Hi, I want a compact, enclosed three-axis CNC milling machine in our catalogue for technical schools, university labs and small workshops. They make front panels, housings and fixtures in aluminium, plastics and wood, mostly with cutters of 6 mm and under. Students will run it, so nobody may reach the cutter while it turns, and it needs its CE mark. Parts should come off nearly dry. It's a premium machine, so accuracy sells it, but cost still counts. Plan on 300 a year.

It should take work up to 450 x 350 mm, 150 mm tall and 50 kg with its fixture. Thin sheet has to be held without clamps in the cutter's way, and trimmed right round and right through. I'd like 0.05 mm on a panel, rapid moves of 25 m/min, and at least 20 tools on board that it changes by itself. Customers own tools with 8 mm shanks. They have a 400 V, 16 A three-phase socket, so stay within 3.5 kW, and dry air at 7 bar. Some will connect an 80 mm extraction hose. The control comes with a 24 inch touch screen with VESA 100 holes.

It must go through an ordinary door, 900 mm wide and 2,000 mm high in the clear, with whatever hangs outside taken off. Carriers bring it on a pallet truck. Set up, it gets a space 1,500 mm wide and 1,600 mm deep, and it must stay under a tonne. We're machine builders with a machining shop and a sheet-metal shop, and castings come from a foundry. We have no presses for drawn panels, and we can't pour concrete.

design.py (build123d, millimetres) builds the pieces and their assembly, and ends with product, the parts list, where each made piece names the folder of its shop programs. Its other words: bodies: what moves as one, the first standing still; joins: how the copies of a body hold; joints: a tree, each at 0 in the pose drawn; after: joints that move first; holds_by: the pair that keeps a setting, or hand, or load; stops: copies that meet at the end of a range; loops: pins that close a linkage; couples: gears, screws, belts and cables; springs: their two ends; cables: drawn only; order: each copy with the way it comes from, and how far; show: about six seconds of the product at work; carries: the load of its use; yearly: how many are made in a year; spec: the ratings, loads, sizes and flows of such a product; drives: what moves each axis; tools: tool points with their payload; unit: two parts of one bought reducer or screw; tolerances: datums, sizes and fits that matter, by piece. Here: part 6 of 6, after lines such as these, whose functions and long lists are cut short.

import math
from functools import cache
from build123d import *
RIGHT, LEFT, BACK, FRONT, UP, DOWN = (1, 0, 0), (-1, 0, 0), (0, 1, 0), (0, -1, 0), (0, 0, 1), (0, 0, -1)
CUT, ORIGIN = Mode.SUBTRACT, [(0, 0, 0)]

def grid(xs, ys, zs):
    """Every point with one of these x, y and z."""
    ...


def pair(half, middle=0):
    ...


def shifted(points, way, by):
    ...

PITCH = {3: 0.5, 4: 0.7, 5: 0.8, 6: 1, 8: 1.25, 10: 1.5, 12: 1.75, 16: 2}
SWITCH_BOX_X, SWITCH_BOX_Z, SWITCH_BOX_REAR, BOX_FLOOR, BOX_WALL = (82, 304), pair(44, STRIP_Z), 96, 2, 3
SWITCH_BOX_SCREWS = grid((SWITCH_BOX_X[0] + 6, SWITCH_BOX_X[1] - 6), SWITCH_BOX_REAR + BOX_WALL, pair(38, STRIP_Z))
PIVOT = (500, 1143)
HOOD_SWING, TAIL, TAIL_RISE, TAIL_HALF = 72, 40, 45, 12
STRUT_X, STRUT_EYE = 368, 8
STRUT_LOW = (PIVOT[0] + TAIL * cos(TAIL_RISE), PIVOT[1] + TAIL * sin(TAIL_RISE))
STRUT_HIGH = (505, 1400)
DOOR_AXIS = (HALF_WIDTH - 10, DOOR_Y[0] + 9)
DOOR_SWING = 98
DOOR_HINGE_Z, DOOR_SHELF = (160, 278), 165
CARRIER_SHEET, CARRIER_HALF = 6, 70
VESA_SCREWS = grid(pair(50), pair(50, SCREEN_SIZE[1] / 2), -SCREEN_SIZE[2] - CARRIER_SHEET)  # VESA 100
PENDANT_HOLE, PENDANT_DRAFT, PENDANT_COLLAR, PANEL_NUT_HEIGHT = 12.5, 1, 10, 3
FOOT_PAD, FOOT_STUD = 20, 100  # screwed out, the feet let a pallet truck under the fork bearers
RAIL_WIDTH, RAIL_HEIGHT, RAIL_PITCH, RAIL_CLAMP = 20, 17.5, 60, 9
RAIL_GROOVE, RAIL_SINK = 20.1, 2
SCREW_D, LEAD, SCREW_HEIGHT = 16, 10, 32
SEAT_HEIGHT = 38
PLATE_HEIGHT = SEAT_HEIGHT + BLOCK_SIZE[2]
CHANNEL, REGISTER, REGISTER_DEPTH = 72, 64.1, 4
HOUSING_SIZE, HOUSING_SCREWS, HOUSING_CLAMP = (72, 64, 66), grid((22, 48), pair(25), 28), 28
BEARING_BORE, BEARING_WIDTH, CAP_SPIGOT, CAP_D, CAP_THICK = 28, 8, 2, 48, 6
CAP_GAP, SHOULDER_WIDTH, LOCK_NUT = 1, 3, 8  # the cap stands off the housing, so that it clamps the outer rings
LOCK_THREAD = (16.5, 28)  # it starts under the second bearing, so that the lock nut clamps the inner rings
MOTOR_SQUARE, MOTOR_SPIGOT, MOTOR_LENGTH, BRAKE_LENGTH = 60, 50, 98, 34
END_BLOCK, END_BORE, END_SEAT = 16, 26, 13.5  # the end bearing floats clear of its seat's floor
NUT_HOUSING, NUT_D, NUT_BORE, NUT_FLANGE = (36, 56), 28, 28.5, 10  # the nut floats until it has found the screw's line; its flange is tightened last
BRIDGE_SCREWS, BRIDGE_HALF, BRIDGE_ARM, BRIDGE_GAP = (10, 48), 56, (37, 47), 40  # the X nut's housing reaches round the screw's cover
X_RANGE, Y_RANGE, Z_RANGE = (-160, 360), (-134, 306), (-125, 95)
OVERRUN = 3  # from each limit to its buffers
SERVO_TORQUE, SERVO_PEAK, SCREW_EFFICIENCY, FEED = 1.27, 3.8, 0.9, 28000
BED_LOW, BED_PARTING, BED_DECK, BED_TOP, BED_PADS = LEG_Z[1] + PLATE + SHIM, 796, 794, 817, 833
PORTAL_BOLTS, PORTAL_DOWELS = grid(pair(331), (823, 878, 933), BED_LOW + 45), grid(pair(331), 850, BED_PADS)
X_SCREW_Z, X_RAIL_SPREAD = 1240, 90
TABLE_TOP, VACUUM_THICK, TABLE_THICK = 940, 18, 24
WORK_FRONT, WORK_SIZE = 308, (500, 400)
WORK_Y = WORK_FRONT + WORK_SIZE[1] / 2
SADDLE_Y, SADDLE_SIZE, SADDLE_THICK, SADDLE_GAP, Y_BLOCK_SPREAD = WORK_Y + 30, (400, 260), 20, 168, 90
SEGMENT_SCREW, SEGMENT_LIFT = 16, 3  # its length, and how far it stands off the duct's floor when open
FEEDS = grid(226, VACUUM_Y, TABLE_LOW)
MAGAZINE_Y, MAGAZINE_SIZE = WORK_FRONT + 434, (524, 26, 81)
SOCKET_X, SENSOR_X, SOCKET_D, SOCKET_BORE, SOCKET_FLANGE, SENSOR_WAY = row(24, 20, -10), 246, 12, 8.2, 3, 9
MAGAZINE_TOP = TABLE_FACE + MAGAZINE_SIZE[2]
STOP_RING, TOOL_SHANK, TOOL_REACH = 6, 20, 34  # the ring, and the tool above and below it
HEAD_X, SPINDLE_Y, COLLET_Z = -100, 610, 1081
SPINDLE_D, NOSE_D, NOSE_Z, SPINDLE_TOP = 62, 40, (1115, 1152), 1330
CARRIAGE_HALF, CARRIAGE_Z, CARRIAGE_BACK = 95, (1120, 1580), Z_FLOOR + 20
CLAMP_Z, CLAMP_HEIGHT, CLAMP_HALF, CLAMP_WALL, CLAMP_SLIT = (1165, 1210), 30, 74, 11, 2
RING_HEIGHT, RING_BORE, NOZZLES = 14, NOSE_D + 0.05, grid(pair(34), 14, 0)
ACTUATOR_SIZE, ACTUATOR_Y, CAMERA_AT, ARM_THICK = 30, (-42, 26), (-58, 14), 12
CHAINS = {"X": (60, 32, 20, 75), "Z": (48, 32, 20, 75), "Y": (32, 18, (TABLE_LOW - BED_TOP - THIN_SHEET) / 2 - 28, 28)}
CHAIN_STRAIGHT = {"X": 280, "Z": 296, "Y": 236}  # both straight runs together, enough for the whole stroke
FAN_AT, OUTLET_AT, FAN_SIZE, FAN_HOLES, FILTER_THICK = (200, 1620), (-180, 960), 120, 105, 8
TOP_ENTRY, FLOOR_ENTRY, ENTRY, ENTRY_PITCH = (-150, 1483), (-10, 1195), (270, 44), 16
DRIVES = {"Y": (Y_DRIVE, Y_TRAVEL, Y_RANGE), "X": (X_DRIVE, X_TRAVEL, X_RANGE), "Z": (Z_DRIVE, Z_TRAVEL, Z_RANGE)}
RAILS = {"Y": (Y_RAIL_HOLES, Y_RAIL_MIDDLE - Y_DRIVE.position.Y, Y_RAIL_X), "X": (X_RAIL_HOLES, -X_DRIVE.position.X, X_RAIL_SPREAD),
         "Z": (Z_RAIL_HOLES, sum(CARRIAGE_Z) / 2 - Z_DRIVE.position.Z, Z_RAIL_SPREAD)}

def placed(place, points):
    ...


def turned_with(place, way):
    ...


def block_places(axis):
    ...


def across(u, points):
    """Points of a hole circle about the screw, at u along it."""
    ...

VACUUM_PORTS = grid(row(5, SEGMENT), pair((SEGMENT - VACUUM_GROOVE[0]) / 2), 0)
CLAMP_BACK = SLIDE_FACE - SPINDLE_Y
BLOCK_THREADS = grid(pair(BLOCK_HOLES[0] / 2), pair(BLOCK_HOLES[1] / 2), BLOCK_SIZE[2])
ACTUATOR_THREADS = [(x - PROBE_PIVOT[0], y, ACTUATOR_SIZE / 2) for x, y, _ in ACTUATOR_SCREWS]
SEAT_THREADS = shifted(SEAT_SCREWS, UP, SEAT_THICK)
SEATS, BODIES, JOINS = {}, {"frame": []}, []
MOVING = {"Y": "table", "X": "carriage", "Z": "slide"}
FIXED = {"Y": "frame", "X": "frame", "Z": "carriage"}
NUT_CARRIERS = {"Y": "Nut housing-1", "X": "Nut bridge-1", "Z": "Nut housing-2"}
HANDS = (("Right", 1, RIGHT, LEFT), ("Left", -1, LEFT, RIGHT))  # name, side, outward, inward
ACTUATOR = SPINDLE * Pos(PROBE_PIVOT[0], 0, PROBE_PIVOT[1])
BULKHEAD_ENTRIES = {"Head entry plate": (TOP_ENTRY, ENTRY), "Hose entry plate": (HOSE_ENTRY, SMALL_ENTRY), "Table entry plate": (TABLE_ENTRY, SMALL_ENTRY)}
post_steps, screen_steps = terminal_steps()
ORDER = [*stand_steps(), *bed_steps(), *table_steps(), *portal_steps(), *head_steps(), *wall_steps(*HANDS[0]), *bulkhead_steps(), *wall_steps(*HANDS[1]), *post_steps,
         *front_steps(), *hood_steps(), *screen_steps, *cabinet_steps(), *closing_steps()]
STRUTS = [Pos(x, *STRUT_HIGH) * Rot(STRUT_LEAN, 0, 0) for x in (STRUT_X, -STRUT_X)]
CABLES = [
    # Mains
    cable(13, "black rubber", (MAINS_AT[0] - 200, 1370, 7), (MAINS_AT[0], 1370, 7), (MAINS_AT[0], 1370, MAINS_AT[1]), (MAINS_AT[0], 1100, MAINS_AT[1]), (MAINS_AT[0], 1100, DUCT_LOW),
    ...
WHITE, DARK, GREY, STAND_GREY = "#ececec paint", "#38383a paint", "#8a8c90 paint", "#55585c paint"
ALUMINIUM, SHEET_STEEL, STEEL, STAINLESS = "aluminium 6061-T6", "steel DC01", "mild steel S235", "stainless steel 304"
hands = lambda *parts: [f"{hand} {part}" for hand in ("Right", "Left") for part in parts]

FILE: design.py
MADE = [
    (STEEL, STAND_GREY, ["Leg", "Cross rail", "Long rail", "Foot plate", "Bed pad", "Terminal stay", "Floor plate", "Fork bearer", "Panel duct"]),
    (SHEET_STEEL, STAND_GREY, ["Leg ridge"]),
    ("cast iron", "#9a9c9e paint", ["Bed", "Portal"]),
    (ALUMINIUM, "aluminium", ["Drive housing", "Bearing cap", "End block", "Nut housing", "Nut bridge", "Saddle", "Table", "Vacuum plate", "Magazine", "Carriage", "Slide", "Spindle cradle", "Spindle cap",
                              *hands("hood bar"), "Handle", "Port cap", "Strut spacer"]),
    ("aluminium 6063-T6", "aluminium", ["Hood rail"]),
    (ALUMINIUM, "black anodised aluminium", ["Spray ring", "Probe arm", "Probe seat", "Lock collar", "Pendant hook"]),
    (ALUMINIUM, WHITE, ["Terminal post"]),
    (SHEET_STEEL, WHITE, [*hands("lower wall", "lower trim", "lower jamb", "upper wall", "shoulder trim", "tower trim", "upper jamb"), "Roof", "Motor hatch", "Rear cover", "Cabinet", "Cabinet cover",
                          "Cabinet top", "Cabinet floor", "Cover end", "Tank door", "Door grip", "Grip end", "Front chip guide"]),
    (STEEL, WHITE, ["Hinge plate", "Strut stud", "Swivel pin", "Terminal arm", "Terminal carrier"]),
    (SHEET_STEEL, DARK, ["Lower cover", "Control panel", "Apron", "Tower cover", "Bin body", "Bin side"]),
    (SHEET_STEEL, GREY, [*hands("chip guide", "deck tray"), "Front chute end", "Rear chute end", "Bulkhead", "Cable trough", "Cable bracket"]),
    (SHEET_STEEL, "#6c74e8 paint", ["Head cover"]),
    (STAINLESS, "stainless steel", ["Way cover", "Screw cover", "Tank body", "Tank lid"]),
    ("alloy steel 42CrMo4", "blackened steel", ["Pivot pin", "Strut pin"]),
    ("PC", "clear", ["Window", "Hood pane", "Side pane"]),
    ("acrylic", "#20f020 plastic", ["Status lens"]),
    ("acrylic", "#4a4b4f plastic", ["Fascia"]),
    ("acetal (POM)", "black plastic", ["Tool socket"]),
    ("rubber NBR", "black rubber", ["Duct seal"]),
    ("ABS", "black plastic", ["Pendant shell", "Pendant back"]),
    ("FR4", "green", ["IO board", "Lamp board", "Pendant board"]),
    (STEEL, WHITE, ["Hinge post"]),
    (STEEL, DARK, ["Tongue block"]),
]


def threads(male, d, points, way, length, pitch=None):
    return [{"male": male, "d": d, "pitch": pitch or PITCH[d], "from": list(p), "to": list(q)} for p, q in zip(points, shifted(points, way, length))]


def stub(d, length, pitch=None):
    return threads(True, d, ORIGIN, DOWN, length, pitch)


def bought(name, finish, grams, thread=None, material="steel"):
    return {"bought": name, "finish": finish, "material": material, "grams": grams, **({"threads": thread} if thread else {})}


BLACK, LIGHT = "black plastic", "#c8cacc plastic"
BALL_SCREW, MOTOR = "ball screw 16 x 10 with preloaded flanged nut, wipers and grease nipple", "brushless servo motor 400 W, 1.27 N m, 3.8 N m peak, 3000 rpm, 60 mm flange, with absolute encoder"
SPINDLE_UNIT, ACTUATOR_UNIT = "water-cooled high-frequency spindle motor 2 kW, 40000 rpm, 0.48 N m, with speed encoder, sealing air and 8 mm pneumatic collet clamp", "pneumatic vane actuator, 100 degrees, 0.35 N m at 6 bar, with two 24 V position switches"
GAS_STRUT = "gas spring 15 x 6, 400 N, with eyes and a friction piston of 80 N"  # the pair lifts 25 to 32 N m and brakes with 5; the hood weighs 26 N m shut and 13 N m open
PANEL_NUT = threads(False, 22, ORIGIN, DOWN, 15, 1.5)
BOUGHT = {
    "Levelling foot": bought("levelling foot M16 x 100, 70 mm", "zinc steel", 475, threads(True, 16, [(0, 0, FOOT_PAD)], UP, FOOT_STUD)),
    "Foot nut": {"bought": "ISO4032 M16"},
    "Chiller": bought("compressor water chiller 230 V 350 W with pump, fan and thermostat", "#70747a paint", 16000),
    "Air service unit": bought("air filter and regulator, 10 bar, with gauge, 24 V pressure switch and a second regulator for sealing air", "#b0b4b8 paint", 900, material="aluminium"),
    "Valve block": bought("manifold with five solenoid valves 24 V 1 W", "#b0b4b8 paint", 800, material="aluminium"),
    "Vacuum ejector": bought("multi-stage vacuum ejector with silencer", BLACK, 420, material="aluminium"),
    "Vacuum switch": bought("in-line block with two vacuum switches 24 V, for 6 mm hose", BLACK, 260, material="aluminium"),
    "Coolant pump": bought("minimum-quantity metering pump 24 V 5 W for oil, with two outlets for coaxial hose", "#b0b4b8 paint", 1100, material="aluminium"),
    "Bed shim": bought("laminated peel shim 48 x 48 x 1", "stainless steel", 16, material="stainless steel"),
    **{f"{axis} chain end": bought(f"end bracket with strain relief of an energy chain {width} x {height}, bend radius {radius}, {round(CHAIN_STRAIGHT[axis] + math.pi * radius, -1):.0f} long",
                                   BLACK, round(width * height / 100), material="PA6") for axis, (width, height, _, radius) in CHAINS.items()},
    "Grease distributor": bought("progressive grease distributor, five outlets, with nipple", "zinc steel", 200),
    "Grease point": bought("remote grease nipple on an M6 stud, for 3 mm tube", "zinc steel", 9, stub(6, 9)),
    "Door catch": bought("magnetic door catch 60 N", BLACK, 40, material="PA6"),
    **{f"{axis} rail": bought(f"profile rail size 20, {RAILS[axis][0] * RAIL_PITCH - 20} long", "steel", round(2.2 * (RAILS[axis][0] * RAIL_PITCH - 20))) for axis in DRIVES},
    "Guide block": bought("guide block size 20 (HGH20CA), preloaded, with double wipers and grease nipple", "steel", 300, threads(False, 5, BLOCK_THREADS, DOWN, 7)),
    **{f"Thrust bearing {part}": bought("sealed angular contact ball bearing 7001 2RS, 12 x 28 x 8, universal pair", "steel", 11) for part in ("inner", "outer")},
    **{f"End bearing {part}": {"bought": "BEARING 6000"} for part in ("inner", "outer")},
    **{f"{axis} ball screw": bought(BALL_SCREW, "steel", round(1.5 * (DRIVES[axis][1] + 120)), threads(True, 12, [(0, 0, LOCK_THREAD[0])], UP, LOCK_THREAD[1] - LOCK_THREAD[0], 1)) for axis in DRIVES},
    "Ball nut": bought(BALL_SCREW, "steel", 220),
    "Lock nut": bought("precision lock nut M12 x 1 with set screw", "blackened steel", 12, threads(False, 12, ORIGIN, UP, LOCK_NUT, 1)),
    "Coupling": bought("backlash-free jaw coupling with clamp hubs, 10 and 14 mm, 12 N m", "aluminium", 50, material="aluminium"),
    "Motor stator": bought(MOTOR, "black paint", 950, material="aluminium"),
    "Motor rotor": bought(MOTOR, "steel", 300),
    "Z motor stator": bought(MOTOR + " and 24 V spring brake 1.3 N m", "black paint", 1400, material="aluminium"),
    "Z motor rotor": bought(MOTOR + " and 24 V spring brake 1.3 N m", "steel", 330),
    "Buffer": bought("elastomer profile damper 13 x 22 with M4 stud, 9 mm stroke, 6.4 J", "black rubber", 4, stub(4, 6), "TPE"),
    "Vacuum elbow": bought("push-in elbow M8, 6 mm hose", "nickel", 12, stub(8, 7), "brass"),
    "Segment screw": bought("hollow set screw M6 x 16 with 3 mm through socket and locking patch", "stainless steel", 2, threads(True, 6, ORIGIN, UP, SEGMENT_SCREW), "stainless steel"),
    "Length sensor": bought("tool length sensor 24 V, M12", "stainless steel", 22, stub(12, 12)),
    "End mill": bought("carbide end mill 6 x 60 with 8 mm shank and brass stop ring", "brass", 34),
    "Spindle housing": bought(SPINDLE_UNIT, "stainless steel", 3600),
    "Spindle shaft": bought(SPINDLE_UNIT, "steel", 700),
    "Nozzle": bought("two-fluid atomising nozzle M6 for 6 mm coaxial hose", "brass", 9, threads(True, 6, ORIGIN, UP, RING_HEIGHT), "brass"),
    "Actuator case": bought(ACTUATOR_UNIT, "black anodised aluminium", 150, threads(False, 4, ACTUATOR_THREADS, DOWN, 9) + threads(False, 4, SEAT_THREADS, UP, 9), "aluminium"),
    "Actuator shaft": bought(ACTUATOR_UNIT, "steel", 30),
    "Touch probe": bought("3D touch probe 24 V, M6", "#2058b0 paint", 45, threads(True, 6, ORIGIN, UP, 8), "aluminium"),
    "Camera": bought("USB camera 5 V in a sealed M12 housing", BLACK, 40, stub(12, 12), "aluminium"),
    "Vacuum lever": bought("lever head for a panel valve, 22 mm", BLACK, 30, stub(22, 16, 1.5), "PA6"),
    "Mist knob": bought("knob head for a panel needle valve, 22 mm", BLACK, 25, stub(22, 16, 1.5), "PA6"),
    "Main switch knob": bought("lockable rotary handle for a main switch, 22 mm", BLACK, 40, stub(22, 16, 1.5), "PA6"),
    "Key switch": bought("key switch head, 22 mm", "chrome", 40, stub(22, 16, 1.5), "zinc"),
    "Stop collar": bought("yellow collar for an emergency stop, 22 mm", "#f0d010 plastic", 8, material="PA6"),
    "Stop button": bought("emergency stop mushroom head, 22 mm, turn to release", "#e01820 plastic", 30, threads(True, 22, [(0, 0, -20)], DOWN, 16, 1.5), "PA6"),
    "Valve body": bought("3/2-way panel valve body for 6 mm hose", "aluminium", 110, PANEL_NUT, "aluminium"),
    "Mist valve body": bought("panel needle valve body for 6 mm air hose", "aluminium", 110, PANEL_NUT, "aluminium"),
    "Main switch body": bought("three-pole main switch 400 V 25 A, with neutral and earth terminals", BLACK, 130, PANEL_NUT, "PA6"),
    "Contact block": bought("contact block 24 V, two contacts, positive opening", BLACK, 35, PANEL_NUT, "PA6"),
    **{name: bought("insulating switch enclosure IP65 with lid and four cable glands", LIGHT, grams, thread, "PC V0")
       for name, grams, thread in (("Switch box", 260, threads(False, 4, shifted(SWITCH_BOX_SCREWS, FRONT, BOX_WALL), FRONT, 12)), ("Switch box lid", 70, None))},
    "Mains gland": bought("cable gland M20 with strain relief", LIGHT, 12, stub(20, 8, 1.5), "PA6"),
    "Air inlet": bought("bulkhead air coupling M20", "brass", 70, stub(20, 8, 1.5), "brass"),
    "Gland nut": bought("lock nut M20 x 1.5", "nickel", 8, threads(False, 20, ORIGIN, UP, 5, 1.5), "brass"),
    **{f"Hinge {part}": bought("concealed weld-on torque hinge", WHITE, grams) for part, grams in (("pin", 60), ("leaf", 18))},
    "Filler cap": bought("vented push-in filler cap 40 mm", "#2058b0 plastic", 25, material="rubber NBR"),
    "Suction lance": bought("suction lance with 24 V level switch in a push-in plug", BLACK, 45, material="rubber NBR"),  # the plug is rubber and its tube PP
    "Rope eye": bought("swaged eye M5 for 3 mm wire rope", "stainless steel", 2, material="stainless steel"),
    "Hood lock": bought("solenoid guard-locking switch 24 V 6 W, 2500 N, two channels", BLACK, 450, material="PA6"),  # its bolt, which drops into the tongue, is not drawn
    "Lock tongue": bought("actuator tongue for a guard-locking switch", "stainless steel", 20, material="stainless steel"),
    "Hood bumper": {"bought": "FOOT 10x3"},
    "Pivot bush": bought("flanged plain bearing 8 x 10 x 11", "#404040 plastic", 1, material="PA6"),
    "Strut tube": bought(GAS_STRUT, "black paint", 110),
    "Strut rod": bought(GAS_STRUT, "blackened steel", 40),
    "Pin clip": {"bought": "DIN6799 6"},
    "Clamp lever": bought("adjustable clamp lever M8 x 20", BLACK, 70, threads(True, 8, ORIGIN, UP, 20)),
    "Screen case": bought("24 inch multi-touch monitor 24 V 35 W, VESA 100", DARK, 5600, threads(False, 4, shifted(VESA_SCREWS, UP, CARRIER_SHEET), UP, 9), "aluminium"),
    "Screen panel": bought("24 inch multi-touch monitor 24 V 35 W, VESA 100", "#2f5f94 plastic", 1200, material="glass"),
    "Wall grommet": bought("rubber grommet 20 mm", "black rubber", 2, material="rubber"),
    **{name: bought(f"membrane cable entry plate IP65, {size[0]} x {size[1]}", "black rubber", round(size[0] * size[1] / 150), material="rubber NBR")
       for name, size in (("Top entry plate", ENTRY), ("Floor entry plate", ENTRY), *[(name, size) for name, (_, size) in BULKHEAD_ENTRIES.items()])},
    "Cabinet gasket": bought("self-adhesive closed-cell foam gasket, 3 mm", "black rubber", 50, material="foam"),
    "Air filter": bought("fan filter 120 mm with mat, IP54", LIGHT, 60, material="ABS"),
    "Keypad": bought("self-adhesive membrane keypad, 16 keys", "#dcdcdc plastic", 12, material="PET"),
    "Override knob": bought("panel potentiometer 10k, M12, with knob", BLACK, 10, stub(12, 16, 1), "PA6"),
    "Pendant stop collar": bought("yellow collar for an emergency stop, M12", "#f0d010 plastic", 4, material="PA6"),
    "Pendant stop button": bought("emergency stop button 24 V, M12, two contacts", "#e01820 plastic", 20, stub(12, 20 + PENDANT_COLLAR, 1), "PA6"),
    "Enabling button": bought("three-position enabling button 24 V, M12, two channels", BLACK, 8, stub(12, 12, 1), "PA6"),
    "Panel nut": bought("panel nut M12 x 1", "nickel", 2, threads(False, 12, ORIGIN, UP, PANEL_NUT_HEIGHT, 1), "brass"),
    "Pendant gland": {"bought": "GLAND M12", "finish": "nickel"},
    "Pendant gland nut": bought("lock nut M12 x 1.5", "nickel", 2, threads(False, 12, ORIGIN, UP, PANEL_NUT_HEIGHT, 1.5), "brass"),
    "Servo amplifier": bought("servo amplifier 230 V 400 W, 2.8 A, 8.4 A peak, with safe torque off, safely limited speed, dynamic brake and brake output", "#44484c plastic", 1000, material="ABS"),
    "Spindle inverter": bought("spindle inverter 400 V 2.2 kW, 1400 Hz, with safe torque off and brake chopper", "#44484c plastic", 2600, material="ABS"),
    "Braking resistor": bought("enclosed braking resistor 200 ohm 100 W with thermal cut-out", "aluminium", 450, material="aluminium"),
    "Control computer": bought("fanless control computer 24 V 40 W with motion controller", "black anodised aluminium", 2200, material="aluminium"),
    "Mains filter": bought("three-phase mains filter 400 V 16 A", "zinc steel", 900),
    "Top-hat rail": bought("top-hat rail EN 60715, 35 x 7.5", "zinc steel", 130),
    "Breaker": bought("three-pole circuit breaker 400 V 16 A", LIGHT, 350, material="PA6"),
    "Contactor": bought("three-pole contactor 400 V 18 A, 24 V coil", LIGHT, 480, material="PA6"),
    "Power supply": bought("rail power supply 230 V to 24 V 10 A", "aluminium", 900, material="aluminium"),
    "Safety relay": bought("configurable safety relay 24 V, eight two-channel inputs, four safe outputs with timers", "#f0d010 plastic", 300, material="PA6"),
    "Standstill monitor": bought("safe standstill monitor 24 V for an encoder signal, two safe outputs", "#f0d010 plastic", 180, material="PA6"),
    "Fuse module": bought("electronic fuse module 24 V, eight channels of 0.5 to 6 A", LIGHT, 160, material="PA6"),
    "Terminal block": bought("terminal block 400 V 24 A, 18 ways, with earth terminals", LIGHT, 180, material="PA6"),
    "Cabinet fan": bought("fan 120 mm 24 V 4 W", BLACK, 180, threads(False, 4, grid(pair(FAN_HOLES / 2), pair(FAN_HOLES / 2), 0), UP, 20), "PA6"),
    "Toothed lock washer": bought("toothed lock washer DIN 6798 A for M5", "zinc steel", 0.3),
    "Earth lug": bought("crimp ring lug M5 for 4 mm2", "tin", 1.5, material="copper"),
    "Hard dowel 6x24": bought("hardened and ground dowel pin ISO 8734, 6 m6 x 24", "steel", 5, material="bearing steel 100Cr6"),
    "Tapping screw": {"bought": "TAPPING 2.9x9.5"},
    # The screws of rails, drives, table and head go in with medium threadlocker.
    **{kind: {"bought": f"{standard} {kind.split()[-1]}"} for start, standard in (
        ("Cap screw", "ISO4762"), ("Button screw", "ISO7380"), ("Set screw", "ISO4026"), ("Dowel", "ISO2338"), ("Clinch nut", "CLINCH"), ("Clinch stud", "STUD"), ("Standoff", "STANDOFF"), ("Nut", "ISO4032"))
       for kind in SEATS if kind.startswith(start)},
}

THRUST = 2 * math.pi * SCREW_EFFICIENCY / LEAD * 1000  # newtons for each N m of the motor
MOTOR_COPIES = {"Y": ["Motor stator-1", "Motor rotor-1"], "X": ["Motor stator-2", "Motor rotor-2"], "Z": ["Z motor stator-1", "Z motor rotor-1"]}
along = lambda axis: list(turned_with(DRIVES[axis][0], RIGHT))
stroke = lambda axis: [DRIVES[axis][2][0] - OVERRUN, DRIVES[axis][2][1] + OVERRUN]  # from buffer to buffer
ROUND_PLATES = {"X": pair(WORK_SIZE[0] / 2 + 3.5, -HEAD_X), "Y": pair(WORK_SIZE[1] / 2 + 3.5, SPINDLE_Y - WORK_Y)}  # the 6 mm cutter runs just outside the vacuum plates


def guide_seats(axis, band, more):
    """The tolerances of a piece that carries an axis: the second rail's seat and the drive's register, from the master rail's seat and edge."""
    frame, (_, middle, spread) = DRIVES[axis][0], RAILS[axis]
    on = lambda v, w: placed(frame, [(middle + RAIL_PITCH / 4, v, w)])[0]
    return {"general": "ISO 2768-mK", "datums": [on(spread, SEAT_HEIGHT), on(spread + RAIL_GROOVE / 2, SEAT_HEIGHT + RAIL_SINK / 2)],
            "features": [{"at": on(-spread, SEAT_HEIGHT), "place": band}, {"at": on(0, 0), "place": 0.02}, {"at": on(REGISTER / 2, REGISTER_DEPTH / 2), "place": 0.05}, *more]}


product = {
    "name": "Compact three-axis CNC portal milling machine",
    "yearly": 300,
    "pieces": {**{name: {"folder": name.lower().replace(" ", "_"), "material": material, "finish": finish} for material, finish, names in MADE for name in names}, **BOUGHT},
    "bodies": BODIES,
    "joins": JOINS,
    "joints": [
        *[{"name": axis, "type": "slide", "on": FIXED[axis], "moves": MOVING[axis], "at": placed(frame, block_places(axis))[0], "axis": along(axis), "range": stroke(axis),
           **({"after": {"probe": 90, "Y": stroke("Y")[1]}} if axis == "Z" else {})}  # its lowest is for short tools: a long one goes so low only beside the table, and with the probe up
          for axis, (frame, _, _) in DRIVES.items()],
        *[{"name": f"{axis} screw", "type": "hinge", "on": FIXED[axis], "moves": f"{axis} screw", "at": placed(frame, across(CAP_SPIGOT + BEARING_WIDTH, [(0, 0)]))[0], "axis": along(axis)}
          for axis, (frame, _, _) in DRIVES.items()],
        {"name": "spindle", "type": "hinge", "on": "slide", "moves": "spindle", "at": [HEAD_X, SPINDLE_Y, NOSE_Z[1]], "axis": DOWN},
        {"name": "probe", "type": "hinge", "on": "slide", "moves": "probe arm", "at": list(ACTUATOR.position + Vector(0, ACTUATOR_Y[0], 0)), "axis": BACK, "range": [0, 90]},
        {"name": "hood", "type": "hinge", "on": "frame", "moves": "hood", "at": [0, *PIVOT], "axis": LEFT, "range": [0, HOOD_SWING]},
        *[joint for hand, side, _, _ in HANDS for strut in [f"{hand.lower()} strut"] for joint in (
            {"name": strut, "type": "hinge", "on": "frame", "moves": strut, "at": [side * STRUT_X, *STRUT_HIGH], "axis": RIGHT},
            {"name": f"{strut} rod", "type": "slide", "on": strut, "moves": f"{strut} rod", "at": [side * STRUT_X, *STRUT_HIGH], "axis": turned_with(STRUTS[0], DOWN)})],
        {"name": "tank door", "type": "hinge", "on": "frame", "moves": "tank door", "at": [*DOOR_AXIS, DOOR_HINGE_Z[0]], "axis": DOWN, "range": [0, DOOR_SWING], "holds_by": ["Hinge leaf-1", "Hinge pin-1"]},
    ],
    "loops": [{"between": [f"{hand.lower()} strut rod", "hood"], "at": [side * STRUT_X, *STRUT_LOW], "axis": RIGHT} for hand, side, _, _ in HANDS],
    # The gas inside each strut is the spring
    "springs": [{"copy": f"Strut tube-{n}", "from": ["frame", [side * STRUT_X, *STRUT_HIGH]], "to": ["hood", [side * STRUT_X, *STRUT_LOW]]} for n, (_, side, _, _) in enumerate(HANDS, 1)],

    "couples": [{"follows": f"{axis} screw", "drive": axis, "ratio": -360 / LEAD, "between": [f"{axis} ball screw-1", f"Ball nut-{n}"], "unit": True} for n, axis in enumerate(DRIVES, 1)],
    "stops": [
        *[{"joint": axis, "at": end, "between": [NUT_CARRIERS[axis], f"Buffer-{4 * n - 2 * k}"]} for n, axis in enumerate(DRIVES, 1) for k, end in enumerate(stroke(axis))],
        {"joint": "probe", "at": 0, "between": ["Hard dowel 6x24-2", "Hard dowel 6x24-1"]},
        {"joint": "hood", "at": 0, "between": ["Hood rail-1", "Hood bumper-1"]},
        {"joint": "hood", "at": HOOD_SWING, "between": ["Strut rod-1", "Strut tube-1"]},
        {"joint": "tank door", "at": 0, "between": ["Tank door-1", "Door catch-1"]},
        {"joint": "tank door", "at": DOOR_SWING, "between": ["Tank door-1", "Right lower wall-1"]},  # the check rope comes taut 3 degrees sooner
    ],
    "drives": [
        *[{"joint": axis, "by": MOTOR_COPIES[axis], "rated": round(SERVO_TORQUE * THRUST), "peak": round(SERVO_PEAK * THRUST), "speed": round(FEED / 60), "brake": axis == "Z"} for axis in DRIVES],
        {"joint": "spindle", "by": ["Spindle housing-1", "Spindle shaft-1"], "rated": 0.48, "peak": 0.48, "speed": 40000 * 6},
        {"joint": "probe", "by": ["Actuator case-1", "Actuator shaft-1"], "rated": 0.35, "peak": 0.35, "speed": 180},
    ],
    "tools": [{"on": "Spindle shaft-1", "at": [HEAD_X, SPINDLE_Y, COLLET_Z], "payload_kg": 0.1},
              {"on": "Vacuum plate-1", "at": [0, SADDLE_Y - 10, TABLE_TOP], "payload_kg": 50}],
    "carries": [{"on": ["Vacuum plate-1", "Vacuum plate-2"], "newtons": 500}],
    "cables": CABLES,
    "order": ORDER,
    "show": [
        {"move": {"hood": HOOD_SWING, "Y": Y_RANGE[0]}, "seconds": 0.8},
        {"move": {"hood": 0}, "seconds": 0.6},
        {"move": {"X": 0, "Y": 100, "Z": 0}, "seconds": 0.4},
        {"move": {"Z": -55}, "seconds": 0.3},
        {"move": {"Z": 60}, "seconds": 0.3},
        {"move": {"probe": 90}, "seconds": 0.3},
        {"move": {"X": SOCKET_X[7] - HEAD_X, "Y": SPINDLE_Y - MAGAZINE_Y}, "seconds": 0.4},
        {"move": {"Z": MAGAZINE_TOP + SOCKET_FLANGE + STOP_RING - COLLET_Z + 0.5}, "seconds": 0.4},
        {"move": {"Z": 0}, "seconds": 0.3},
        {"light": True, "move": {"X": ROUND_PLATES["X"][0], "Y": ROUND_PLATES["Y"][1], "spindle": 1440}, "seconds": 0.5},
        {"move": {"Z": TABLE_TOP - 2 - (COLLET_Z - STOP_RING - TOOL_REACH), "spindle": 2160}, "seconds": 0.3},
        {"move": {"X": ROUND_PLATES["X"][1], "spindle": 4320}, "seconds": 0.8, "steady": True},
        {"move": {"Y": ROUND_PLATES["Y"][0], "spindle": 6480}, "seconds": 0.6, "steady": True},
        {"move": {"X": ROUND_PLATES["X"][0], "spindle": 8640}, "seconds": 0.8, "steady": True},
        {"move": {"Z": Z_RANGE[1], "spindle": 9360}, "seconds": 0.4},
    ],
    "spec": {"size": [1320, 1450, 1900], "grams": 825000, "volts": 400, "watts": 3500, "mates": [["Terminal carrier-1", "VESA 100"]],
             "flows": [{"of": "air", "bar": 0.85, "in": [x, y + 16, z - 12], "out": [0, y + VACUUM_PORTS[1][1], TABLE_TOP - 3], "bore": 3} for x, y, z in FEEDS]},
    "tolerances": {
        "Drive housing": {"general": "ISO 2768-mK", "datums": [[10, 0, 0], [10, HOUSING_SIZE[1] / 2, 2]],
                          "features": [{"at": across(u, [(0, d / 2)])[0], "size": "H7", "position": 0.04, "ra": 0.8} for u, d in ((10, BEARING_BORE), (HOUSING_SIZE[0] - 2, MOTOR_SPIGOT))]},
        "End block": {"general": "ISO 2768-mK", "datums": [[-END_BLOCK / 2, 0, 0], [-END_BLOCK / 2, HOUSING_SIZE[1] / 2, 2]],
                      "features": [{"at": across(-END_BLOCK / 2, [(0, END_BORE / 2)])[0], "size": "H7", "position": 0.04, "ra": 0.8}]},
        "Bed": guide_seats("Y", 0.01, [{"at": [x, y + 12, BED_PADS], "place": 0.02} for x, y, _ in PORTAL_DOWELS]),
        "Portal": guide_seats("X", 0.01, [{"at": [x, y + 12, BED_PADS], "place": 0.02} for x, y, _ in PORTAL_DOWELS]),
        "Carriage": guide_seats("Z", 0.02, [{"at": [HEAD_X, CARRIAGE_BACK, X_SCREW_Z + X_RAIL_SPREAD], "place": 0.02}]),
        **{name: {"general": "ISO 2768-mK", "datums": [[0, aside, PLATE_HEIGHT], [-NUT_HOUSING[0] / 2, NUT_HOUSING[1] / 2 - 2, SCREW_HEIGHT]],
                  "features": [{"at": across(0, [(0, NUT_BORE / 2)])[0], "size": "H9", "position": 0.1}]} for name, aside in (("Nut housing", 0), ("Nut bridge", BRIDGE_SCREWS[1]))},
        "Spindle cradle": {"general": "ISO 2768-mK", "datums": [[0, CLAMP_BACK, CLAMP_HEIGHT / 2], [CLAMP_HALF - 2, CLAMP_BACK - 2, 0]],
                           "features": [{"at": [0, SPINDLE_D / 2, CLAMP_HEIGHT / 2], "size": "H7", "position": 0.04, "ra": 1.6}]},
        "together": [["Saddle", "Table"], ["Slide", "Spindle cradle"]],
    },
}
